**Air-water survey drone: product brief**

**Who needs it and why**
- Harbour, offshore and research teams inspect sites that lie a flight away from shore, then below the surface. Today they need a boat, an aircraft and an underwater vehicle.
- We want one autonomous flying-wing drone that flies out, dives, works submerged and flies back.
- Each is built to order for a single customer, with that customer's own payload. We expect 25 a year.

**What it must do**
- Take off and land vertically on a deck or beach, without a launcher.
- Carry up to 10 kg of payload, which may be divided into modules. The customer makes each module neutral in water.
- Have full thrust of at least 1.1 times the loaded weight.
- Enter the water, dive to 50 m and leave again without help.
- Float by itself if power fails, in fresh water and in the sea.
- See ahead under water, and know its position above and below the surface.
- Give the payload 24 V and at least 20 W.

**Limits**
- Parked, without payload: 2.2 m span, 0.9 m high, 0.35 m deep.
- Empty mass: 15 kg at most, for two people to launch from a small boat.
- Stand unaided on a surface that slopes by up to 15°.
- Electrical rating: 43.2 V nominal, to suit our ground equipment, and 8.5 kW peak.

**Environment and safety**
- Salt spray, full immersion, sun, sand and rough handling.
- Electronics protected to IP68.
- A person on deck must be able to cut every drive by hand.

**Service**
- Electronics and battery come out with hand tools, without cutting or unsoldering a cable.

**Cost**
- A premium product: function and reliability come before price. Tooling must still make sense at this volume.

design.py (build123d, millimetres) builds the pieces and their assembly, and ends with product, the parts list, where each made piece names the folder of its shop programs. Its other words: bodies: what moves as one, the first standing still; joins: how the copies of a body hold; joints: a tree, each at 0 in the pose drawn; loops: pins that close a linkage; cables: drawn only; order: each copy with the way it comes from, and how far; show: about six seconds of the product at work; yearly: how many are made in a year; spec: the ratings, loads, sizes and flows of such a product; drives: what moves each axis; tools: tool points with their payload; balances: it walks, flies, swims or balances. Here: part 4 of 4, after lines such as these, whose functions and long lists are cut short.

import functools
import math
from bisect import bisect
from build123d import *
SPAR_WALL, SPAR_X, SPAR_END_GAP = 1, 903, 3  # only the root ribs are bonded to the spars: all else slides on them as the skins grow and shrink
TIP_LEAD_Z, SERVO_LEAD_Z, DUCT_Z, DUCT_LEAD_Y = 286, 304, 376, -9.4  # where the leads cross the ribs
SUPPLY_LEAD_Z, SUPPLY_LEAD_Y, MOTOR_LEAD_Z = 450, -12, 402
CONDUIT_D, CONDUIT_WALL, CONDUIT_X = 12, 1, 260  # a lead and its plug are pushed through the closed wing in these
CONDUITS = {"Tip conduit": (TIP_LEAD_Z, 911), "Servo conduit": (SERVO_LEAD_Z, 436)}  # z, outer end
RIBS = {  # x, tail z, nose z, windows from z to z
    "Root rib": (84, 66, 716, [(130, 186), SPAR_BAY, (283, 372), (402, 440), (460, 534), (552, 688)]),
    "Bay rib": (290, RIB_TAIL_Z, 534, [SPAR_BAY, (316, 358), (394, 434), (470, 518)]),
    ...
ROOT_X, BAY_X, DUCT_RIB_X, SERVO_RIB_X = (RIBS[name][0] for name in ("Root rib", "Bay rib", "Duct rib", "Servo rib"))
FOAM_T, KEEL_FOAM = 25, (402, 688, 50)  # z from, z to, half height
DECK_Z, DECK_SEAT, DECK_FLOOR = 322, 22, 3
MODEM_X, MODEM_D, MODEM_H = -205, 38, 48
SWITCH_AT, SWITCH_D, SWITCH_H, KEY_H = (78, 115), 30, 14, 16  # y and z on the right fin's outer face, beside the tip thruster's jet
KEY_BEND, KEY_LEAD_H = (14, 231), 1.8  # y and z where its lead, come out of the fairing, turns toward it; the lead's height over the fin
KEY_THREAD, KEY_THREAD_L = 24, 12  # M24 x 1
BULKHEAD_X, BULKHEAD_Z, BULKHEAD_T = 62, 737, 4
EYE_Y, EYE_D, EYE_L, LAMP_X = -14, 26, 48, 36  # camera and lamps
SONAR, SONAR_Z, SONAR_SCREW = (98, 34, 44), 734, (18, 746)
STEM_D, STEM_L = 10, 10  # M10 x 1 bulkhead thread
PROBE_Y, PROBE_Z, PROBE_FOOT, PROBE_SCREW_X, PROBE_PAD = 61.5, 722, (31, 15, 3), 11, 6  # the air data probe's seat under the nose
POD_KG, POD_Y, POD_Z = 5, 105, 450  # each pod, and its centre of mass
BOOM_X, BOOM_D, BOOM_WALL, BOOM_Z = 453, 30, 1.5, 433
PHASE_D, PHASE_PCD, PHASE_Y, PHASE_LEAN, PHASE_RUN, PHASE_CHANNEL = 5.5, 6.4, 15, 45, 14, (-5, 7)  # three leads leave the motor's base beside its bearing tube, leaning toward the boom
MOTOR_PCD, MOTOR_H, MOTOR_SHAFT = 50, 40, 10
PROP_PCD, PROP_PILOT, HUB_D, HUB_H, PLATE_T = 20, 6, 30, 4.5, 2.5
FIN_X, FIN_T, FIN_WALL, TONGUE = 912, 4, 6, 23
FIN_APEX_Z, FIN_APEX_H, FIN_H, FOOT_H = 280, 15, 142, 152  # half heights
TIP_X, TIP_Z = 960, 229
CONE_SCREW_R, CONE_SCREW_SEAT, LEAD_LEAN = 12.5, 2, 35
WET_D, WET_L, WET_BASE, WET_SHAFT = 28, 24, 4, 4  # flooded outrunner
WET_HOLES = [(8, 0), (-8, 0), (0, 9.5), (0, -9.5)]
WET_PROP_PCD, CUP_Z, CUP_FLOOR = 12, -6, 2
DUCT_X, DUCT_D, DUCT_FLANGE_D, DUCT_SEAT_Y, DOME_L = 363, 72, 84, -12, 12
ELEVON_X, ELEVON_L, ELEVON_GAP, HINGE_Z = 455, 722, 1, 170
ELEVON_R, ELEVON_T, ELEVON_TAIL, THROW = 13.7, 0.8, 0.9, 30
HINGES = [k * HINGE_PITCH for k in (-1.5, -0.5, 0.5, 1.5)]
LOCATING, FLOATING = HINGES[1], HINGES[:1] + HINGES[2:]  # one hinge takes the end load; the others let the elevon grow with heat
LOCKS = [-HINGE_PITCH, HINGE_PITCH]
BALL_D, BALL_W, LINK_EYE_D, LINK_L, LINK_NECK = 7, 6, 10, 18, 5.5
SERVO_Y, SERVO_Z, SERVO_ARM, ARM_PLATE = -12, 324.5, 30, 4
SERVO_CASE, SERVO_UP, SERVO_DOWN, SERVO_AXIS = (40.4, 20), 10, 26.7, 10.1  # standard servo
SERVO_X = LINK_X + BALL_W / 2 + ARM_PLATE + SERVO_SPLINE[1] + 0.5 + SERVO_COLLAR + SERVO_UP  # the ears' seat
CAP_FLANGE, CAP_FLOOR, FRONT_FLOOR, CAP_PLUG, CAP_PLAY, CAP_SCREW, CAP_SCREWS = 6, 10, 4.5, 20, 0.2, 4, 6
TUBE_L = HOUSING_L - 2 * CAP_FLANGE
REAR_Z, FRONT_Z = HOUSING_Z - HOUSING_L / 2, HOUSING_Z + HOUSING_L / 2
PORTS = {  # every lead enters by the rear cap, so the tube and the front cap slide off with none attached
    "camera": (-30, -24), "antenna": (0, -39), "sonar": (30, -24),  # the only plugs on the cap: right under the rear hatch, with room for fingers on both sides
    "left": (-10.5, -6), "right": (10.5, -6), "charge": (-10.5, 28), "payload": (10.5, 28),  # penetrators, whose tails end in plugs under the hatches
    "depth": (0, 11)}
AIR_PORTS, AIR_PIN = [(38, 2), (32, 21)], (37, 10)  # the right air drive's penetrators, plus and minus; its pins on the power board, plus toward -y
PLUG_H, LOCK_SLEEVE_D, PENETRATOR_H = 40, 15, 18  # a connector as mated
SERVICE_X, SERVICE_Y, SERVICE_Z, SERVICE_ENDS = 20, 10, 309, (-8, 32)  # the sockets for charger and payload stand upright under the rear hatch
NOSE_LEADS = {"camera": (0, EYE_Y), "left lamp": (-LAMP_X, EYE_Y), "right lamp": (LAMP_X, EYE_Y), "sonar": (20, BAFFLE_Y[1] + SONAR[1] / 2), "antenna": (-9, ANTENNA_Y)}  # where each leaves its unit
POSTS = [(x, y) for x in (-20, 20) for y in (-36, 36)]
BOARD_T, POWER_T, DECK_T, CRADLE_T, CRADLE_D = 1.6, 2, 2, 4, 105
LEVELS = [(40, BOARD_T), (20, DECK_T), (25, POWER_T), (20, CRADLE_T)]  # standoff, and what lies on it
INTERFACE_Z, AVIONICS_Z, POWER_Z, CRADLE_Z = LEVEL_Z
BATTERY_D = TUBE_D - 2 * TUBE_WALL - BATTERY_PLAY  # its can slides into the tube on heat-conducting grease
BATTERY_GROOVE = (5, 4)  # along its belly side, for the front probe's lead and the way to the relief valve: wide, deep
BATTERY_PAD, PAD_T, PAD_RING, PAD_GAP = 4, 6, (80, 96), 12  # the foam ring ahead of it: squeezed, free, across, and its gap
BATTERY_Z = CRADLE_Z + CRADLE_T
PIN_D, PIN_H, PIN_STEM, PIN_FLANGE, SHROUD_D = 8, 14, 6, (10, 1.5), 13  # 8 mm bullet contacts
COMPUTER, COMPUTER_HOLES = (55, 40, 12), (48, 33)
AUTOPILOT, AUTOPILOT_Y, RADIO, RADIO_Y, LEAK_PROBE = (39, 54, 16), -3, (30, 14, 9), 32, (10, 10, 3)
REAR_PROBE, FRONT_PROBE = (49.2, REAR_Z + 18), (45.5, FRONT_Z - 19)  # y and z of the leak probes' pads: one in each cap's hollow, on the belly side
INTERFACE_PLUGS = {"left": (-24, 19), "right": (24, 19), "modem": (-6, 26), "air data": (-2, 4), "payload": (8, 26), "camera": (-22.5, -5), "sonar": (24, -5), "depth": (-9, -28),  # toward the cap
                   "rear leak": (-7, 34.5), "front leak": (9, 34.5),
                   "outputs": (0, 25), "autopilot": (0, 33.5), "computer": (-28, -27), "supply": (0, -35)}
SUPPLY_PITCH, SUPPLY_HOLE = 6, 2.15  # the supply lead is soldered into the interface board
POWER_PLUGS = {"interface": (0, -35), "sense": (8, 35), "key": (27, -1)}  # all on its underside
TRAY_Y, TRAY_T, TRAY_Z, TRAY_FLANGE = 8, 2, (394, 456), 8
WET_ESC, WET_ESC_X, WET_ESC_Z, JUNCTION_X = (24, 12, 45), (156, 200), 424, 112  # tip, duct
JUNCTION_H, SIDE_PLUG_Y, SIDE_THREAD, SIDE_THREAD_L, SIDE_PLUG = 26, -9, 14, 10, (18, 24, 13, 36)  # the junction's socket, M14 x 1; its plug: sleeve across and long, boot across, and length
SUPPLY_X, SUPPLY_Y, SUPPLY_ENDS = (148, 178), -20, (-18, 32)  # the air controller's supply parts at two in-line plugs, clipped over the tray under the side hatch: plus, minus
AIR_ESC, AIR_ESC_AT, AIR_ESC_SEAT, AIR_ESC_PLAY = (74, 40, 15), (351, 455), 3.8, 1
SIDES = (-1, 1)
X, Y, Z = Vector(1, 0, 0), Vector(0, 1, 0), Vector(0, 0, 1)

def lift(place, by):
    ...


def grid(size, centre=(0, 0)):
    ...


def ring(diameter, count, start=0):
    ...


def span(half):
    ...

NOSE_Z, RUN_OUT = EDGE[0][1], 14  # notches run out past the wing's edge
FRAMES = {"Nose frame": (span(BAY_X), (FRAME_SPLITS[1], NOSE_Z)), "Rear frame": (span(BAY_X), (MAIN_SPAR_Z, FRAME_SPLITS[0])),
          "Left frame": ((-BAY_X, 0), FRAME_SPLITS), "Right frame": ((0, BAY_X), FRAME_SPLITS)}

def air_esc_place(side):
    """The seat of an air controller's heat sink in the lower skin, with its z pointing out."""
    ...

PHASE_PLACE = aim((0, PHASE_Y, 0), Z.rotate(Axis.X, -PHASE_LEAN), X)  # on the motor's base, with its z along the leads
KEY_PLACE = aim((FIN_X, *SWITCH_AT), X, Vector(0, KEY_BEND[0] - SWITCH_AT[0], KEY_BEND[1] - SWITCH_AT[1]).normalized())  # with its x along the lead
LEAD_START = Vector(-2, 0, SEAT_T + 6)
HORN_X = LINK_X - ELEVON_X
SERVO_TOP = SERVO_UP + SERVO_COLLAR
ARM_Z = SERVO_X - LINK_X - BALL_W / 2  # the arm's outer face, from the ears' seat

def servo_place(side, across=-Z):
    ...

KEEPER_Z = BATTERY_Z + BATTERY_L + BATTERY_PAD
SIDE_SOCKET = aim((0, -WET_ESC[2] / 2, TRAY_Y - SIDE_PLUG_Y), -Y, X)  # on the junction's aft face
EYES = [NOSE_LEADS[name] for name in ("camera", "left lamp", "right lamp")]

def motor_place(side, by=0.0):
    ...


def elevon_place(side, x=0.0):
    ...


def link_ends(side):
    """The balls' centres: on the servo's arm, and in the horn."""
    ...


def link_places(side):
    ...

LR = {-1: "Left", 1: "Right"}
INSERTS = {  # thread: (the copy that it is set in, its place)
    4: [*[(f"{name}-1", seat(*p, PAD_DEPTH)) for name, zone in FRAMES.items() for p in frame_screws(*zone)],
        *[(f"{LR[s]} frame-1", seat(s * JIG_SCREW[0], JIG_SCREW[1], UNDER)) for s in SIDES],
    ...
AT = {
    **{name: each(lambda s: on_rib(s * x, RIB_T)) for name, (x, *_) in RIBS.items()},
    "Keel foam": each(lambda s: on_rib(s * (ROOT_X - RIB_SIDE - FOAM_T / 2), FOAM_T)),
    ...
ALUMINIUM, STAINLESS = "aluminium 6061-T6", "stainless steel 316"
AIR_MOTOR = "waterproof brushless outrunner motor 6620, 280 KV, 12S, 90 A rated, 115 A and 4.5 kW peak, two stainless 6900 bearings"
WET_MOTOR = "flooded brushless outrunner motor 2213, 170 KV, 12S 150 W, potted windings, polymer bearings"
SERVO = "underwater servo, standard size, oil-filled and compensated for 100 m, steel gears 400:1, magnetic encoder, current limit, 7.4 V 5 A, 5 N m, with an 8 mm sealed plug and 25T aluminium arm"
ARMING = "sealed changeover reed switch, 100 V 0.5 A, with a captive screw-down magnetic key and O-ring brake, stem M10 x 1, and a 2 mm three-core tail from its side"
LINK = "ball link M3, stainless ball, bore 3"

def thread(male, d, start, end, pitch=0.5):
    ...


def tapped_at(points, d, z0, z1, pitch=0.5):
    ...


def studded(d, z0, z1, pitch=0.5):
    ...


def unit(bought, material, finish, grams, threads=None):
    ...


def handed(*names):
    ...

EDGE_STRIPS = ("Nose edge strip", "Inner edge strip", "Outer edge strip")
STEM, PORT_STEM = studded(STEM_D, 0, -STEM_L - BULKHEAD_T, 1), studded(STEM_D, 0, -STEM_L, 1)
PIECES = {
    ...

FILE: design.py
    "Lead bush": unit("flanged cable bush 13 x 15 x 16, flange 18, plastic", "pa66", "black plastic", 0.9),
    "Hinge bush": unit("flanged plain bush 3 x 4.5 x 5, flange 7.5, plastic", "filled pa6 with solid lubricant", "dark grey plastic", 0.09),
    "Air motor base": unit(AIR_MOTOR, "aluminium, anodised", "aluminium", 60, tapped_at(ring(MOTOR_PCD, 4, 45), 4, 0, 6, 0.7)),
    "Air motor windings": unit(AIR_MOTOR, "copper on silicon steel, sealed in epoxy", "copper", 260),
    "Air motor bearing": unit(AIR_MOTOR, "stainless steel", "stainless steel", 9),
    "Air motor bell": unit(AIR_MOTOR, "aluminium, steel and coated magnets", "#55565a anodised", 160, tapped_at(ring(PROP_PCD, 4, 45), 3, MOTOR_H, 33)),
    **{f"{LR[s]} propeller": unit(f"carbon propeller 18.5 x 9 inch for 10,000 rpm, {way}", "carbon fibre", "#77787a plastic", 60) for s, way in zip(SIDES, ("clockwise", "counter-clockwise"))},
    "Wet motor base": unit(WET_MOTOR, "aluminium, hard anodised", "black anodised", 8, tapped_at(WET_HOLES, 3, 0, -WET_BASE)),
    "Wet motor windings": unit(WET_MOTOR, "copper on silicon steel, potted in epoxy", "copper", 26),
    "Wet motor rotor": unit(WET_MOTOR, "aluminium, coated steel and magnets", "black anodised", 26, tapped_at(ring(WET_PROP_PCD, 2), 2.5, -WET_L, 3.9 - WET_L, 0.45)),
    "Servo case": unit(SERVO, "aluminium", "black anodised", 80),
    "Servo output": unit(SERVO, "stainless steel", "stainless steel", 2),
    "Servo arm": unit(SERVO, "aluminium", "red anodised", 4, tapped_at([(SERVO_ARM, 0)], 3, ARM_Z, ARM_Z - ARM_PLATE)),
    "Link body": unit(LINK, "aluminium, hard anodised", "aluminium", 1.3, tapped_at([(0, 0)], 3, -LINK_L, 10 - LINK_L)),
    "Link ball": unit(LINK, STAINLESS, "chrome", 1),
    "Air controller": unit("potted sensorless motor controller on a finned heat sink, 12S, 120 A, with sealed bullet sockets", "aluminium and epoxy", "black anodised", 150),
    "Water controller": unit("potted reversible sensorless motor controller, 12S, 10 A, with sealed bullet sockets", "epoxy", "black plastic", 25),
    "Junction": unit("potted junction block, a keyed 12-way socket M14 x 1 to five sealed leads, 10 A", "epoxy", "black plastic", 30,
                     [thread(True, SIDE_THREAD, SIDE_SOCKET.position, lift(SIDE_SOCKET, SIDE_THREAD_L).position, 1)]),
    "Side plug": unit("underwater 12-way plug, keyed, 10 A, mated dry, with locking sleeve M14 x 1", "acetal and brass", "red plastic", 11, tapped_at([(0, 0)], SIDE_THREAD, 0, SIDE_THREAD_L + 1, 1)),
    "Supply plug": unit("underwater single-pole in-line plug and socket, 6 mm contacts, 120 A, mated dry, keyed by pole, with locking sleeve", "acetal and copper", "red plastic", 14),
    "Service socket": unit("underwater in-line socket, 6 contacts, 5 A, mated dry, each keyed to its own plug, with a blind plug and locking sleeve", "acetal and brass", "red plastic", 9),
    "Connector": unit("underwater bulkhead connector M10 x 1, up to 10 contacts, 2 A, mated dry, each keyed to its own plug, with face seal and locking sleeve", "aluminium and neoprene", "red anodised", 18, PORT_STEM),
    "Antenna connector": unit("underwater coaxial bulkhead connector M10 x 1, 50 ohm, with face seal and plug", "stainless steel", "stainless steel", 20, PORT_STEM),
    "Penetrator": unit("compression penetrator M10 x 1 for one water-blocked 6.5 mm core of 10 mm2, with face seal", "aluminium and FKM", "red anodised", 12, PORT_STEM),
    "Tail penetrator": unit("compression penetrator M10 x 1 for a water-blocked cable of 3 to 7 mm, with face seal", "aluminium and FKM", "red anodised", 12, PORT_STEM),
    "Power pin": unit("8 mm bullet pin for soldering in a board, 200 A, 300 A for seconds", "copper, gold plated", "gold", 6),
    "Depth sensor": unit("depth sensor 30 bar, I2C, bulkhead M10 x 1 with face seal", "aluminium", "red anodised", 7, PORT_STEM),
    "Relief valve": unit("pressure relief valve, opens at 0.7 bar, with vacuum test port, bulkhead M10 x 1 with face seal", "aluminium", "black anodised", 9, PORT_STEM),
    "Air data probe": unit("pitot-static probe with gel-filled airspeed and barometric sensors and a compass, potted, 100 m, 5 V 0.5 W", "aluminium and epoxy", "black anodised", 22),
    "Battery": unit("lithium-ion pack 12S4P of tabless 18650 cells of 3 Ah and 7 milliohm, 43.2 V, 12 Ah, 200 A, 280 A for 10 s, to 80 C, in an aluminium can, with thermistors, a protection board that reports by isolated CAN "
                    "and under load opens only on a short circuit, two 8 mm sockets and a fused, diode-blocked charge lead", "lithium-ion cells", "aluminium", 2450),  # 48 cells of 46 g, and 240 g of can, bus bars and board
    "Computer": unit("single-board computer with Ethernet switch, 5 V 6 W, in its heat spreader", "aluminium", "black anodised", 45, tapped_at(grid(COMPUTER_HOLES), 2.5, 0, 5, 0.45)),
    "Autopilot": unit("autopilot with inertial sensors, 5 V 2 W", "PC-ABS", "dark grey plastic", 40),
    "Radio": unit("satellite receiver and telemetry radio module, 5 V 2 W", "FR4 and tinplate", "aluminium", 10),
    "Leak probe": unit("leak probe, sponge tip on an insulating adhesive pad", "FR4 and sponge", "yellow plastic", 0.3),
    "Antenna": unit("potted satellite and telemetry antenna", "epoxy", "black plastic", 18),
    "Camera": unit("underwater camera, 24 V 2 W, 100 m, stem M10 x 1 with socket", "aluminium and glass", "aluminium", 50, STEM),
    "Lamp": unit("underwater LED lamp, 24 V 10 W, 100 m, stem M10 x 1 with socket", "aluminium and glass", "aluminium", 45, STEM),
    "Sonar": unit("multibeam imaging sonar, 24 V 12 W, Ethernet, 100 m", "aluminium and polyurethane", "dark grey plastic", 330,
                  [thread(False, 3, (s * SONAR_SCREW[0], -SONAR[1] / 2, SONAR_SCREW[1] - SONAR_Z), (s * SONAR_SCREW[0], 7 - SONAR[1] / 2, SONAR_SCREW[1] - SONAR_Z)) for s in SIDES]),
    "Modem": unit("acoustic modem and USBL transponder, 24 V 5 W, stem M10 x 1 with socket", "polyurethane", "#0c0c0c plastic", 120, STEM),
    "Arming switch": unit(ARMING, "acetal", "#66686c plastic", 20, STEM + studded(KEY_THREAD, SWITCH_H, SWITCH_H + KEY_THREAD_L, 1)),
    "Arming key": unit(ARMING, "acetal", "#66686c plastic", 8, tapped_at([(0, 0)], KEY_THREAD, 0, KEY_THREAD_L + 1, 1)),
}


def named(name, side=0, where=None):
    """The copies of a piece: all of them, or those of one side."""
    count = len(AT[where or name])
    return [f"{name}-{k + 1}" for k in range(count) if not side or (k < count / 2) == (side < 0)]


def one(name, side):
    return f"{name}-{1 + (side > 0)}"


def own(name, side):
    return f"{LR[side]} {name}-1"


def share(name, k, of=4):
    """The copies that belong to water drive k: 1 and 2 at the tips, 3 and 4 in the ducts."""
    return named(name)[(k - 1) * len(AT[name]) // of:k * len(AT[name]) // of]


def set_in(host):
    return [f"Insert M{d}-{k}" for d, places in INSERTS.items() for k, (copy, _) in enumerate(places, 1) if copy == host]


def number(copy):
    return int(copy.rpartition("-")[2])


WET_DRIVES = [(k, s, kind) for k, (kind, s) in enumerate(((kind, s) for kind in ("tip", "duct") for s in SIDES), 1)]
ELEVON_RIBS = {s: [*named("Hinge rib", s), one("Locating rib", s), *named("Lock rib", s), one("Horn rib", s)] for s in SIDES}
BODIES = {"airframe": []}
JOINTS, DRIVES, LOOPS = [], [], []
for s in SIDES:
    side = LR[s].lower()
    servo_ball, horn_ball = named("Link ball", s, "Link")
    BODIES[f"{side} rotor"] = [one("Air motor bell", s), own("propeller", s), one("Hub plate", s), *named("Propeller screw", s)]
    BODIES[f"{side} elevon"] = [own("elevon", s), *ELEVON_RIBS[s], *[c for rib in ELEVON_RIBS[s] for c in set_in(rib)], one("Hinge rod", s), *named("Set screw", s), *named("Rib screw", s), one("Horn", s), one("Horn screw", s), one("Horn pin", s), horn_ball]
    BODIES[f"{side} servo arm"] = [one("Servo output", s), one("Servo arm", s), one("Link screw", s), servo_ball]
    BODIES[f"{side} pushrod"] = [one("Pushrod", s), *named("Jam nut", s), *named("Link body", s, "Link")]
    JOINTS += [
        {"name": f"{side} propeller", "type": "hinge", "on": "airframe", "moves": f"{side} rotor", "at": motor_place(s, MOTOR_H / 2).position, "axis": Z},
        {"name": f"{side} elevon", "type": "hinge", "on": "airframe", "moves": f"{side} elevon", "at": elevon_place(s).position, "axis": X, "range": span(THROW)},
        {"name": f"{side} servo", "type": "hinge", "on": "airframe", "moves": f"{side} servo arm", "at": lift(servo_place(s), SERVO_TOP).position, "axis": X},
        {"name": f"{side} link", "type": "hinge", "on": f"{side} servo arm", "moves": f"{side} pushrod", "at": link_ends(s)[0], "axis": X},  # both ends are balls that work in one plane
    ]
    LOOPS.append({"between": [f"{side} pushrod", f"{side} elevon"], "at": link_ends(s)[1], "axis": X})
    DRIVES += [
        {"joint": f"{side} propeller", "by": [one("Air motor base", s), one("Air motor bell", s)], "rated": 3, "peak": 3.8, "speed": 55800},  # 137 N at full speed; hover at 6500 rpm, with the payload at 8500
        {"joint": f"{side} elevon", "by": [one("Servo case", s), one("Servo output", s)], "rated": 1.8, "peak": 5, "speed": 400},
    ]
for k, s, kind in WET_DRIVES:
    name, place = f"{LR[s].lower()} {kind} thruster", AT["Wet motor"][k - 1]
    BODIES[name] = [f"Wet motor rotor-{k}", own(f"{kind} propeller", s), *share("Cup screw", k)]
    JOINTS.append({"name": name, "type": "hinge", "on": "airframe", "moves": name, "at": lift(place, -WET_L / 2).position, "axis": Plane(place).z_dir})
    DRIVES.append({"joint": name, "by": [f"Wet motor base-{k}", f"Wet motor rotor-{k}"], "rated": 0.18, "peak": 0.27, "speed": 27000})  # at a standstill 30 N at a tip, 12 N in a duct

SKINS, SPARS = ["Upper skin-1", "Lower skin-1"], ["Main spar-1", "Rear spar-1"]
LOWER_FOAM, UPPER_FOAM = named("Corner foam")[:2], named("Corner foam")[2:]
BONDS = [  # each of the first to each of the second
    ([c for name in RIBS for c in named(name)] + [c for name in ("Tip fin", *EDGE_STRIPS) for c in named(name, where="Turned")] + named("Hinge bracket"), SKINS),
    (SKINS[:1], SKINS[1:]), (named("Root rib"), SPARS),
    ([f"{name}-1" for name in (*FRAMES, *handed("servo frame"), "Nose window")], SKINS[:1]), ([f"{name}-1" for name in handed("sleeve")], SKINS),
    (["Rear saddle-1", "Front saddle-1"], [SKINS[1], *named("Root rib")]), (["Sensor bracket-1"], [SKINS[1], "Front saddle-1", *named("Nose foam")]), (["Antenna-1"], ["Camera plate-1"]), (UPPER_FOAM, ["Yoke-1"]),
    (["Autopilot-1", "Radio-1"], ["Deck-1"]), (["Battery pad-1"], ["Battery-1", "Battery keeper-1"]), (["Leak probe-1"], ["Rear cap-1"]), (["Leak probe-2"], ["Battery keeper-1"]),  # these by adhesive tape that peels off
    *[bond for s in SIDES for bond in (
        ([one("Boom socket", s)], [*SKINS, one("Duct rib", s), one("Servo rib", s), one("Boom", s)]), ([own("tray", s)], [one("Root rib", s), one("Bay rib", s)]),
        ([one("Keel foam", s), one("Cheek foam", s), one("Temple foam", s), "Nose frame-1", "Rear frame-1", own("frame", s)], [one("Root rib", s)]), ([own("servo frame", s)], [one("Duct rib", s), one("Servo rib", s)]),
        ([own("controller frame", s)], [SKINS[1], one("Bay rib", s), one("Duct rib", s)]), ([one("Inner edge strip", s)], [one("Bay rib", s)]), ([one("Outer edge strip", s)], [one("Outer rib", s), one("Tip rib", s)]),
        *[([one(conduit, s)], [one(name, s) for name, (x, *_) in RIBS.items() if CONDUIT_X < x < end]) for conduit, (_, end) in CONDUITS.items()],
        ([one("Corner foam", s)], [one("Keel foam", s)]), ([one("Cheek foam", s), one("Flank foam", s)], [one("Shoulder foam", s)]), ([one("Bay foam", s)], [one("Flank foam", s)]),
        ([one("Boom", s), one("Lead bush", s)], [one("Boom plug", s)]), (ELEVON_RIBS[s], [own("elevon", s)]))],
]
JOINS = [[a, b, "glue"] for firsts, seconds in BONDS for a in firsts for b in seconds]
JOINS += [[f"Insert M{d}-{k}", host, "press"] for d, places in INSERTS.items() for k, (host, _) in enumerate(places, 1)]  # knurled and melted in
JOINS += [[plug, own("tray", s), "snap"] for s in SIDES for plug in named("Supply plug", s)] + [[socket, "Rear frame-1", "snap"] for socket in named("Service socket")]
JOINS += [[pin, "Power board-1", "solder"] for pin in named("Power pin")]
JOINS += [[bush, bracket, "press"] for bush, bracket in zip(named("Hinge bush"), named("Hinge bracket"))]  # by the bush's own oversize, which isn't drawn; on the rod its rib's cheeks shut it in


def put(what, way=None, travel=60):
    step = {"put": [what] if isinstance(what, str) else list(what)}
    return [{**step, "from": [round(v, 5) for v in way], "travel": travel} if way else step]


def along_axis(names, travel=20):
    """Each of these copies comes in along its own axis."""
    return [step for c in names for step in put(c, Plane(AT[c.rpartition("-")[0]][number(c) - 1]).z_dir, travel)]


def aside(group, steps, way, travel):
    return [{"group": group, "steps": steps}, *put(f"@{group}", way, travel)]


def with_inserts(host, way, travel):
    return aside(f"{host} with inserts".lower(), put(host) + along_axis(set_in(host), 15), way, travel) if set_in(host) else put(host, way, travel)


def wet_drive(k, s, kind, cone_copy):
    out = Plane(AT["Wet motor"][k - 1]).z_dir
    return (put([f"Wet motor {part}-{k}" for part in ("base", "windings", "rotor")], -out, 40) + along_axis(share("Wet motor screw", k)) + put(cone_copy, out, 40) + along_axis(share("Cone screw", k), 35)
            + put(own(f"{kind} propeller", s), -out, 40) + along_axis(share("Cup screw", k)))


def frame_half(s):
    """Ribs and hinge brackets go on over the spars' ends, from the root outward."""
    threaded = [(RIBS[name][0], one(name, s)) for name in list(RIBS)[1:]] + [(ELEVON_X + x, c) for x, c in zip(HINGES, named("Hinge bracket", s))]
    steps = [step for name in ("Temple foam", "Cheek foam", "Shoulder foam", "Flank foam", "Bay foam") for step in put(one(name, s), s * X, 40)]
    for x, copy in sorted(threaded):
        way = (s * X, round(SPAR_X - x + 20))
        steps += aside(copy.lower(), put(copy) + along_axis([f"Hinge bush-{number(copy)}"], 10), *way) if "bracket" in copy else put(copy, *way)
    steps += put(named("Grommet", s), s * X, 10) + put(one("Servo conduit", s), -s * X, 160) + put(one("Tip conduit", s), s * X, 600)
    steps += put(one("Boom socket", s), Z, 150) + with_inserts(own("tray", s), -Y, 90) + with_inserts(own("controller frame", s), Y, 40)
    return steps + with_inserts(one("Tip fin", s), s * X, 70) + put([one("Inner edge strip", s), one("Outer edge strip", s)], Z, 60)


def air_drive(s):
    motor = [one(f"Air motor {part}", s) for part in ("base", "windings", "bell")] + named("Air motor bearing", s)
    head = put(one("Motor mount", s)) + put(motor, Z, 50) + along_axis(named("Air motor screw", s), 50)
    return put(one("Boom", s), Z, 110) + put(one("Boom plug", s), Z, 45) + put(one("Lead bush", s), Z, 45) + aside(f"{LR[s].lower()} air drive", head, Z, 50) + along_axis(named("Mount screw", s))


def tip_pod(s):
    k = 1 + (s > 0)
    thruster = put(one("Thruster base", s)) + wet_drive(k, s, "tip", one("Nose cone", s)) + with_inserts(one("Nozzle", s), -Z, 50) + along_axis(named("Arm screw", s))
    pod = thruster + put(one("Tip fairing", s), Z, 90) + along_axis(named("Pad screw", s))
    return put(one("Foot", s), -Z, 40) + along_axis(named("Foot screw", s)) + aside(f"{LR[s].lower()} tip pod", pod, s * X, 30) + along_axis(named("Fairing screw", s), 80)


def elevon_drive(s):
    side = LR[s].lower()
    ribs = sorted(zip([*FLOATING, LOCATING, *LOCKS, HORN_X], ELEVON_RIBS[s]), key=lambda rib: abs(rib[0]))  # each from the nearer end
    surface = (put(own("elevon", s)) + [step for x, c in ribs for step in with_inserts(c, s * math.copysign(1, x) * X, round(ELEVON_L / 2 - abs(x) + 20))]
               + along_axis(named("Rib screw", s)) + along_axis([one("Horn", s), one("Horn screw", s)], 35))
    servo = (put(own("cover", s)) + along_axis(set_in(own("cover", s)), 10) + put([one(f"Servo {part}", s) for part in ("case", "output", "arm")], Y, 60) + along_axis(named("Servo screw", s), 12))
    rod = put(one("Pushrod", s))
    for nut, body, ball, place in zip(named("Jam nut", s), named("Link body", s, "Link"), named("Link ball", s, "Link"), link_places(s)):
        rod += put(nut, Plane(place).z_dir, 20) + put([body, ball], Plane(place).z_dir, 20)
    return (aside(f"{side} elevon", surface, -Z, 150) + put(one("Hinge rod", s), s * X, round(FIN_X - ELEVON_X + ELEVON_L / 2 + 10)) + along_axis(named("Set screw", s))
            + aside(f"{side} servo", servo, -Y, 50) + along_axis(named("Cover screw", s)) + aside(f"{side} pushrod", rod, -Y, 30) + along_axis([one("Link screw", s), one("Horn pin", s)], 16))


def stretched(rings):
    return [{"put": [c], "in_place": "opened"} for c in rings]  # an O-ring is stretched into its groove


def hatch_screw(screw, washer, place):
    out = Plane(place).z_dir
    return aside(screw.lower(), put(screw) + put(washer, -out, 12), out, 20)


def stack():
    pillars = {length: named(f"Standoff {length}") for length, _ in LEVELS}
    decks = [put("Interface board-1", Z, 20),
             aside("avionics", put("Deck-1") + put("Computer-1", -Z, 20) + along_axis(named("Computer screw")) + put(["Autopilot-1", "Radio-1"], Z, 20), Z, 30),
             aside("power board", put("Power board-1") + along_axis(named("Power pin")), Z, 40), put("Battery cradle-1", Z, 20)]
    steps = []
    for (length, _), deck in zip(LEVELS, decks):
        steps += put([pillars[length].pop(0) for _ in POSTS], Z, 40) + deck
    keeper = aside("battery keeper", put("Battery keeper-1") + put("Leak probe-2", Y, 15), Z, 20)
    return steps + along_axis(named("Cradle screw")) + put("Battery-1", Z, 40) + put("Battery pad-1", Z, 20) + keeper


FITTINGS = [*named("Connector"), *named("Penetrator"), *named("Tail penetrator"), "Antenna connector-1", "Depth sensor-1"]
HOUSING = (put("Rear cap-1") + stretched(named("Cap ring", -1) + named("Cushion ring", -1)) + put(FITTINGS, -Z, 20) + put("Leak probe-1", Z, 30) + stack() + put("Dry tube-1", Z, TUBE_L + 20)
           + aside("front cap", put("Front cap-1") + stretched(named("Cap ring", 1) + named("Cushion ring", 1)) + put("Relief valve-1", Z, 20), Z, 40) + along_axis(named("Cap screw")))
BRACKET = put("Sensor bracket-1") + along_axis(set_in("Sensor bracket-1"), 15) + [step for s in SIDES for step in put(one("Nose foam", s), s * X, 30)]
CAMERA = [{"group": "camera", "steps": put("Camera plate-1") + put(["Camera-1", *named("Lamp"), "Antenna-1"], Z, 30) + along_axis(named("Stem nut")[:len(EYES)])}, {"put": ["@camera"], "path": [[0, 0, -50], [0, -130, 0]]}]
YOKE = put("Yoke-1") + along_axis(set_in("Yoke-1"), 15) + put(UPPER_FOAM, -Y, 70)
UPPER = (put("Upper skin-1") + [step for name in (*FRAMES, *handed("servo frame")) for step in with_inserts(f"{name}-1", Y, 90)] + put("Nose window-1", Y, 70) + along_axis(named("Frame screw"))
         + put("Modem-1", -Y, 60) + along_axis(named("Stem nut")[len(EYES):-1]))
PLUGS = (  # the housing's tails are led through the root ribs and plugged under the hatches; the air controllers' tails went through the grommets from the hatch bays, bullet ends first
    [{"put": [plug], "path": [[0, 0, -SIDE_THREAD_L - 1], [0, -20, 0], [0, 0, 40], [0, -80, 0]]} for plug in named("Side plug")] + put(named("Supply plug"), -Y, 70)
    + [{"put": [socket], "path": [[0, 0, 15], [0, -90, 0]]} for socket in named("Service socket")])

ORDER = (
    put("Root rib-1") + put(SPARS, -X, SPAR_X + ROOT_X + 20) + put("Root rib-2", X, SPAR_X - ROOT_X + 20)
    + with_inserts("Rear saddle-1", -Y, 140) + with_inserts("Front saddle-1", -Y, 140) + put(named("Keel foam"), -Y, 130) + put(LOWER_FOAM, -Y, 140) + frame_half(-1) + frame_half(1)
    + put("Lower skin-1", Y, 200) + put(named("Nose edge strip", where="Turned"), -Y, 90) + [step for s in SIDES for step in put(own("sleeve", s), -Y, 70)] + aside("sensor bracket", BRACKET, -Y, 130) + aside("upper skin", UPPER, -Y, 200)
    + put("Sonar-1", Z, 90) + CAMERA + along_axis(named("Sonar screw") + named("Plate screw"), 80)
    + [step for k, s, kind in WET_DRIVES[2:] for step in wet_drive(k, s, kind, one("Duct dome", s))]
    + [step for s in SIDES for step in air_drive(s) + tip_pod(s) + elevon_drive(s)]
    + put(["Arming switch-1", "Arming key-1"], X, 60) + along_axis(named("Stem nut")[-1:])  # the lead went through the tip conduit before the fairing closed over it
    + put(named("Junction") + named("Water controller"), -Y, 90) + along_axis(named("Controller screw"), 80) + along_axis(named("Air controller"), 40)
    + put("Air data probe-1", Y, 30) + along_axis(named("Heat sink screw") + named("Probe screw") + named("Payload screw"), 40)
    + aside("dry housing", HOUSING, -Y, 150) + aside("yoke", YOKE, -Y, 90) + along_axis(named("Yoke screw"), 80) + PLUGS
    + [step for name in (*handed("hatch"), "Nose hatch", "Rear hatch") for step in put(f"{name}-1", -Y, 50)] + [step for parts in zip(named("Hatch screw"), named("Washer"), AT["Washer"]) for step in hatch_screw(*parts)]
    + [step for s in SIDES for step in put(own("propeller", s), Z, 20) + put(one("Hub plate", s), Z, 20) + along_axis(named("Propeller screw", s))]
)


def lead(d, *corners, finish="black rubber", aside=(0, 0, 0)):
    """A cable along these corners, each rounded to a little over three diameters. One of a bundle keeps its place aside of that line."""
    points, aside = [Vector(*p) for p in corners], Vector(aside)
    ways = [(b - a).normalized() for a, b in zip(points, points[1:])]
    stops = [(points[0] + aside, ways[0])]
    for p, a, b in zip(points[1:], ways, ways[1:]):
        back = (3.1 * d + aside.length) * math.tan(math.radians(a.get_angle(b)) / 2)
        before, aside = aside, aside.rotate(Axis((0, 0, 0), a.cross(b)), a.get_angle(b))
        stops += [(p - a * back + before, a), (p + b * back + aside, b)]
    return {"d": d, "finish": finish, "through": [["airframe", p, way] for p, way in stops + [(points[-1] + aside, ways[-1])]]}


def hop(d, start, end, **finish):
    """A lead along the housing's axis that steps aside on its way."""
    step = (end[2] - start[2]) / 5
    return lead(d, start, (*start[:2], start[2] + step), (*end[:2], end[2] - step), end, **finish)


WET_END, DRY_END = REAR_Z - PLUG_H, REAR_Z + CAP_FLOOR
POLES = ((-1, "red rubber"), (1, "black rubber"))


def side_cables(s):
    def run_of(d, *corners, aside=(0, 0, 0), **finish):
        return lead(d, *[(s * x, y, z) for x, y, z in corners], aside=(s * aside[0], *aside[1:]), **finish)

    def to_controller(*corner):
        """The last corner, and the socket in the air controller's back."""
        return corner, tuple(Vector(corner) - back.z_dir * back.to_local_coords(Vector(corner)).Z)

    back, (tip_x, duct_x) = Plane(lift(air_esc_place(1), -AIR_ESC[2])), WET_ESC_X
    aft, fore = (WET_ESC_Z + way * WET_ESC[2] / 2 for way in SIDES)
    deck_x, servo_x = -MODEM_X, SERVO_X + SERVO_DOWN - 4
    lean = math.tan(math.radians(LEAD_LEAN))
    bend_z = TIP_Z + LEAD_START.Z + LEAD_START.X / lean
    tail, pitch = REAR_Z - PENETRATOR_H, 3.4  # the two poles of an air drive lie twice that far apart
    cables = []
    for (way, finish), port, x, low in zip(POLES, AIR_PORTS, SUPPLY_X, (333, 324)):
        pin, high, (plug_in, plug_out) = (AIR_PIN[0], way * AIR_PIN[1]), SUPPLY_LEAD_Z - way * pitch, (TRAY_Z[0] + end for end in SUPPLY_ENDS)
        cables += [run_of(6.5, (*pin, POWER_Z - PIN_H), (*pin, DRY_END + 32), (*port, DRY_END + 7), (*port, DRY_END), finish=finish),
                   run_of(6.5, (*port, tail), (*port, low), (98, SUPPLY_Y - 2, low), (x, SUPPLY_Y, plug_in - 20), (x, SUPPLY_Y, plug_in), finish=finish),
                   run_of(6.5, (x, SUPPLY_Y, plug_out), (x, SUPPLY_Y, high), (230, SUPPLY_Y, high), (270, SUPPLY_LEAD_Y, high), *to_controller(332, SUPPLY_LEAD_Y, high), finish=finish)]
    phases = Plane(motor_place(s) * PHASE_PLACE)
    motor = [tuple(phases.origin + phases.z_dir * along) for along in (PHASE_RUN, -PHASE_Y / phases.z_dir.Y)]
    motor = [(BOOM_X, y, z) for _, y, z in motor] + [(BOOM_X, 0, MOTOR_LEAD_Z), (398, 0, MOTOR_LEAD_Z), *to_controller(366, -19, 456)]
    return cables + [run_of(PHASE_D, *motor, aside=tuple(X * x + phases.y_dir * y)) for x, y in ring(PHASE_PCD, 3, 90)] + [
        hop(5, (*PORTS[LR[s].lower()], DRY_END), (*INTERFACE_PLUGS[LR[s].lower()], INTERFACE_Z)),
        run_of(7, (*PORTS["right"], tail), (*PORTS["right"], 343), (JUNCTION_X, SIDE_PLUG_Y, 343), (JUNCTION_X, SIDE_PLUG_Y, aft - SIDE_PLUG[3])),
        *[run_of(3, (start, y, fore), (start, y, fore + 11), (end, y, fore + 11), (end, y, fore)) for start, end, y in ((JUNCTION_X + 6, tip_x, -1), (JUNCTION_X - 6, duct_x, 4))],
        run_of(2, (JUNCTION_X + 8, 4, aft), (JUNCTION_X + 8, 4, 380), (JUNCTION_X + 8, -6.5, 356), (229, -6.5, 356), (229, -6.5, SUPPLY_LEAD_Z), *to_controller(319, -6.5, SUPPLY_LEAD_Z), finish="white rubber"),
        run_of(3.5, (duct_x, 2, aft), (duct_x, 2, DUCT_Z), (252, 2, DUCT_Z), (276, DUCT_LEAD_Y, DUCT_Z), (DUCT_X - WET_D / 2, DUCT_LEAD_Y, DUCT_Z)),
        run_of(4, (tip_x, 4, aft), (tip_x, 4, TIP_LEAD_Z), (240, 0, TIP_LEAD_Z), (TIP_X - (TIP_LEAD_Z - bend_z) * lean, 0, TIP_LEAD_Z), (TIP_X, 0, bend_z), (TIP_X, 0, TIP_Z)),
        run_of(3, (JUNCTION_X + 2, 4.5, aft), (JUNCTION_X + 2, 4.5, 345), (JUNCTION_X + 2, -2, SERVO_LEAD_Z), (240, 0, SERVO_LEAD_Z), (448, 0, SERVO_LEAD_Z), (448, 14, 325), (448, 14, 360), (472, 10, 360), (472, 10, 298),
               (servo_x, SERVO_Y, 298), (servo_x, SERVO_Y, SERVO_Z - SERVO_AXIS)),  # the loop lets the servo out with its cover
        run_of(4, (JUNCTION_X - 6, 4.5, aft), (JUNCTION_X - 6, 4.5, 375), (JUNCTION_X - 6, 12, DECK_Z), (deck_x, 12, DECK_Z), (deck_x, STEM_L + BULKHEAD_T - DECK_SEAT, DECK_Z)) if s < 0 else  # the modem's
        run_of(2, (JUNCTION_X - 6, 4.5, aft), (JUNCTION_X - 6, 4.5, 375), (JUNCTION_X - 6, 12, DECK_Z), (200, 12, 296), (248, 3.5, TIP_LEAD_Z), (FIN_X + 7, 3.5, TIP_LEAD_Z),
               (FIN_X + KEY_LEAD_H, KEY_BEND[0], 258), (FIN_X + KEY_LEAD_H, *KEY_BEND), tuple((KEY_PLACE * Pos(SWITCH_D / 2, 0, KEY_LEAD_H)).position)),  # the key's, beside the thruster's lead in the tip conduit
        run_of(3, (*PORTS["payload"], tail), (*PORTS["payload"], 345), (SERVICE_X, PORTS["payload"][1], 330), (SERVICE_X, PORTS["payload"][1], SERVICE_Z), (SERVICE_X, SERVICE_Y - SERVICE_ENDS[0], SERVICE_Z)),  # the charger's, and the payload's
    ]


def nose_cables():
    """From the rear cap along the keel foam to the nose; each has an angled plug at its unit."""
    def forward(d, name, x, turn_z, level, *rest):
        port, y = PORTS[name], -KEEL_FOAM[2] - d / 2 - 0.5
        return lead(d, (*port, WET_END), (*port, turn_z), (x, level, turn_z), (x, level, 362), (x, y, KEEL_FOAM[0] - 6), (x, y, 682), *rest)

    stem, run_x = BULKHEAD_Z - STEM_L, 74
    sonar, antenna = NOSE_LEADS["sonar"], NOSE_LEADS["antenna"]
    return [
        forward(4, "camera", 4 - run_x, 332, -28, (-42, -50, 714), (0, EYE_Y - 2, 714), (0, EYE_Y - 2, stem)),
        *[lead(2.5, (3 * s, EYE_Y + 1.5, stem), (3 * s, EYE_Y + 1.5, stem - 9), (s * LAMP_X, EYE_Y, stem - 9), (s * LAMP_X, EYE_Y, stem)) for s in SIDES],  # tails of the camera's plug
        forward(4.5, "sonar", run_x, 330, -28, (49, -52, 715), (49, sonar[1], 715), (*sonar, 715), (*sonar, SONAR_Z)),
        lead(3, (sonar[0] - 4, sonar[1], SONAR_Z), (sonar[0] - 4, sonar[1], PROBE_Z), (0, 36, PROBE_Z), (0, PROBE_Y - PROBE_PAD - 2, PROBE_Z)),  # a tail of the sonar's plug, to the air data probe
        forward(2.5, "antenna", -run_x, 334, -35, (-70, -53, 700), (-52, -53, 721), (*antenna, 721), (*antenna, BULKHEAD_Z + BULKHEAD_T)),
    ]


def housing_cables():
    board, deck = INTERFACE_Z + BOARD_T, AVIONICS_Z + DECK_T
    computer, pilot, radio = AVIONICS_Z - COMPUTER[2] / 2, deck + AUTOPILOT[2] - 3, deck + RADIO[2] / 2
    (pilot_back, pilot_front), computer_y = (AUTOPILOT_Y + s * AUTOPILOT[1] / 2 for s in SIDES), -COMPUTER[1] / 2
    key, sense, feed, supply_y = POWER_PLUGS["key"], POWER_PLUGS["sense"], INTERFACE_PLUGS["computer"], INTERFACE_PLUGS["supply"][1]
    outputs, supply = (INTERFACE_PLUGS[name][1] for name in ("outputs", "autopilot"))
    groove, probe = (BATTERY_D - BATTERY_GROOVE[1]) / 2, LEAK_PROBE[2] / 2

    def from_port(d, port, x, y, *rest, low=7, high=24, **finish):
        """Across to a notch in the boards' edge."""
        return lead(d, (*port, DRY_END), (*port, DRY_END + low), (x, y, DRY_END + high), *rest, **finish)

    def branch(name, x, y):
        """Where some cores of that port's cable leave the rest."""
        return PORTS[name][0] + x, PORTS[name][1] + y

    return [
        *[lead(2.5, *[(s * SUPPLY_PITCH / 2, y, z) for y, z in ((supply_y, board), (supply_y, board + 5), (-50, board + 14), (supply_y, board + 25), (supply_y, POWER_Z))], finish=finish) for s, finish in POLES],
        *[hop(d, (*port, DRY_END), (*INTERFACE_PLUGS[name], INTERFACE_Z)) for name, d, port in (
            ("modem", 2, branch("left", 3, 2)), ("air data", 2, branch("sonar", -1, 3)), ("payload", 3, PORTS["payload"]), ("camera", 3, PORTS["camera"]), ("sonar", 2, PORTS["sonar"]))],
        from_port(2, PORTS["depth"], 0, -20, (*INTERFACE_PLUGS["depth"], INTERFACE_Z - 8), (*INTERFACE_PLUGS["depth"], INTERFACE_Z), high=14),
        hop(2, (0, REAR_PROBE[0] - probe, REAR_PROBE[1] + LEAK_PROBE[1] / 2), (*INTERFACE_PLUGS["rear leak"], INTERFACE_Z)),
        lead(2, (0, FRONT_PROBE[0] + probe, FRONT_PROBE[1] - LEAK_PROBE[1] / 2), (0, FRONT_PROBE[0] + probe, KEEPER_Z + 2), (0, groove, KEEPER_Z - BATTERY_PAD), (0, groove, CRADLE_Z - 4), (9, 48, POWER_Z),
             (9, 48, INTERFACE_Z - 14), (*INTERFACE_PLUGS["front leak"], INTERFACE_Z - 14), (*INTERFACE_PLUGS["front leak"], INTERFACE_Z)),
        *[from_port(2, branch(name, -3 * s, 0), 13 * s, -28, (10.5 * s, -43, DRY_END + 24), (10.5 * s, -43, computer - 2), (10.5 * s, computer_y, computer - 2), low=4, high=11) for name, s in zip(("camera", "sonar"), SIDES)],
        from_port(2.5, PORTS["antenna"], -7, -47, (-7, -47, pilot), (-21, -45, pilot), (-27, -36, pilot), (-27, RADIO_Y - 4, radio), (-RADIO[0] / 2, RADIO_Y - 4, radio)),
        from_port(2, branch("right", 3, -2), 44, -11, (44, 0, INTERFACE_Z), (44, 0, deck + 1), (*key, POWER_Z - 14), (*key, POWER_Z), low=6, high=9, finish="yellow rubber"),
        from_port(3, PORTS["charge"], -12, 46, (-12, 46, CRADLE_Z - 10), (-18, 14, CRADLE_Z - 10), (-18, 14, BATTERY_Z), high=33),  # a plug beside the deck parts it
        lead(2, (18, 14, BATTERY_Z), (18, 14, CRADLE_Z - 8), (14, 44, CRADLE_Z - 8), (14, 44, pilot), (14, pilot_front, pilot)),  # the pack's cell voltages and temperatures
        lead(2, (*feed, board), (*feed, computer), (-23, computer_y, computer)),
        lead(2, (*sense, POWER_Z), (*sense, pilot), (sense[0], pilot_front, pilot)),
        lead(3, (-4, pilot_front, pilot), (-4, 45, pilot), (-4, 45, computer), (-4, outputs, computer), (-4, outputs, board)),
        lead(3, (3, pilot_front, pilot), (3, 45, pilot), (3, 45, deck - 4), (3, supply, board + 6), (3, supply, board)),
        lead(2, (-7, pilot_back, pilot), (-7, -40, pilot), (-7, -40, computer + 2), (-7, computer_y, computer + 2)),
        lead(2, (RADIO[0] / 2, 28, radio), (27, 28, radio), (27, 14, radio), (AUTOPILOT[0] / 2, 14, radio)),
    ]


# Rails
#   43 V, 217 A for seconds at the autopilot's limit: battery > two 8 mm pins > power board: fuses (two of 70 A for each air drive, 20 A for the rest), eight MOSFETs in the return, shunts. The key on the right fin, screwed home,
#     first closes a precharge path, and then the MOSFETs. A latch holds them on through a bounce or a broken lead; 0.4 s after the key is unscrewed they open, and every drive and rail is dead.
#   43 V, 14 A and 16 A for seconds: power board > XT30 plug > interface board. Each lead that goes on into the water has its own fuse there, or its own current-limited regulator.
#   24 V, 2.6 A; 7.4 V, 5 A twice; 5 V, 2.5 A: four step-down regulators on the interface board, each straight from the battery. They start 0.7 s after the precharge, and run from 60 V down to 22 V.
#   Charging, 3 A: the left service socket under the rear hatch > the battery's protection board. A blind plug shuts it.
# Loads
#   Air motors, 30 A each in hover, 76 A with the payload (82 A on a low pack) and 105 A for seconds: air controllers on 43 V; two 10 mm2 cores from the power board's 8 mm pins through penetrators
#     to the supply plugs under the side hatch, and the controller's own tails from there; three 6 mm2 leads through each mount's slot and boom; the signal comes from the junction.
#   Tip thrusters, 3.3 A and 4.2 A for seconds, and duct thrusters, 1.7 A: water controllers on 43 V, set to these limits, by each side's 12-core cable and junction; 4 and 3.5 mm motor leads in the tip conduit and behind a spoke.
#   Servos, 5 A at stall: 7.4 V and signal from the junction, in the servo conduit. Their encoders are inside; no drive has a brake.
#   Lamps (by a switch), camera, sonar, modem and payload (1 A, by the right service socket): 24 V from the interface board. Inside the cap the data pairs of camera and sonar branch off to the computer.
#   The modem's four cores run in the left side cable, the key's three in the right one, and those of the air data probe in the sonar's.
#   Autopilot, computer, radio, air data probe, depth sensor and both leak probes: 5 V. The autopilot reads the shunt by the sense lead, and the pack's cells and thermistors by isolated CAN: it lands at 70 C, and throttles the air drives to hold the pack's output at 8.4 kW.
#   Motor leads and the key's tail end in staggered bullet plugs, which pass boom, conduit and grommets one by one. Blind plugs shut the payload's socket and hard points.
CABLES = [*side_cables(-1), *side_cables(1), *nose_cables(), *housing_cables()]


def run(seconds, air=0, tips=(0, 0), ducts=(0, 0), elevons=(0, 0)):
    move = {}
    for k, s in enumerate(SIDES):
        side = LR[s].lower()
        move.update({f"{side} propeller": s * 360 * air, f"{side} tip thruster": s * 360 * tips[k], f"{side} duct thruster": s * 360 * ducts[k], f"{side} elevon": elevons[k]})
    return {"move": move, "seconds": seconds, "steady": True}


product = {
    "name": "Air-water flying wing",
    "yearly": 25,
    "balances": True,
    "pieces": PIECES,
    "bodies": BODIES,
    "joins": JOINS,
    "joints": JOINTS,
    "loops": LOOPS,
    "drives": DRIVES,
    "tools": [{"on": on, "at": (0, s * POD_Y, POD_Z), "payload_kg": POD_KG} for s, on in zip(SIDES, ("Right frame-1", "Rear saddle-1"))],
    "cables": CABLES,
    "order": ORDER,
    "show": [
        run(0.8, air=2),  # spins up and lifts off
        run(0.8, air=5, elevons=(THROW, THROW)),  # pitches over
        run(0.9, air=8, elevons=(-THROW, THROW)),  # rolls in cruise
        run(0.8, air=10, elevons=(-THROW, -THROW)),  # flares, and settles in the water
        {**run(0.9, air=10, tips=(-3, -3)), "light": True},  # sinks tail first
        run(0.7, air=10, tips=(0, 0), ducts=(-1, -1), elevons=(THROW, THROW)),  # gathers way and levels out
        run(0.9, air=10, tips=(4, 3), ducts=(-4, -4), elevons=(THROW / 3, THROW / 3)),  # surveys in a turn; the ducts hold its depth
        run(0.9, air=13, tips=(8, 7), ducts=(-4, -4)),  # rises nose first, and the tip thrusters push the propellers clear
    ],
    "spec": {
        "size": [2000, 2 * FOOT_H, NOSE_Z], "volts": 43.2, "watts": 8500,
        "grams": 13000,
        "ip": 68,  # of the housing and of each potted unit; the wing round them floods
        "loads": [*[{"on": one("Motor mount", s), "newtons": 137, "way": Z} for s in SIDES], *[{"on": one("Nozzle", s), "newtons": 30, "way": Z} for s in SIDES]],
    },
}
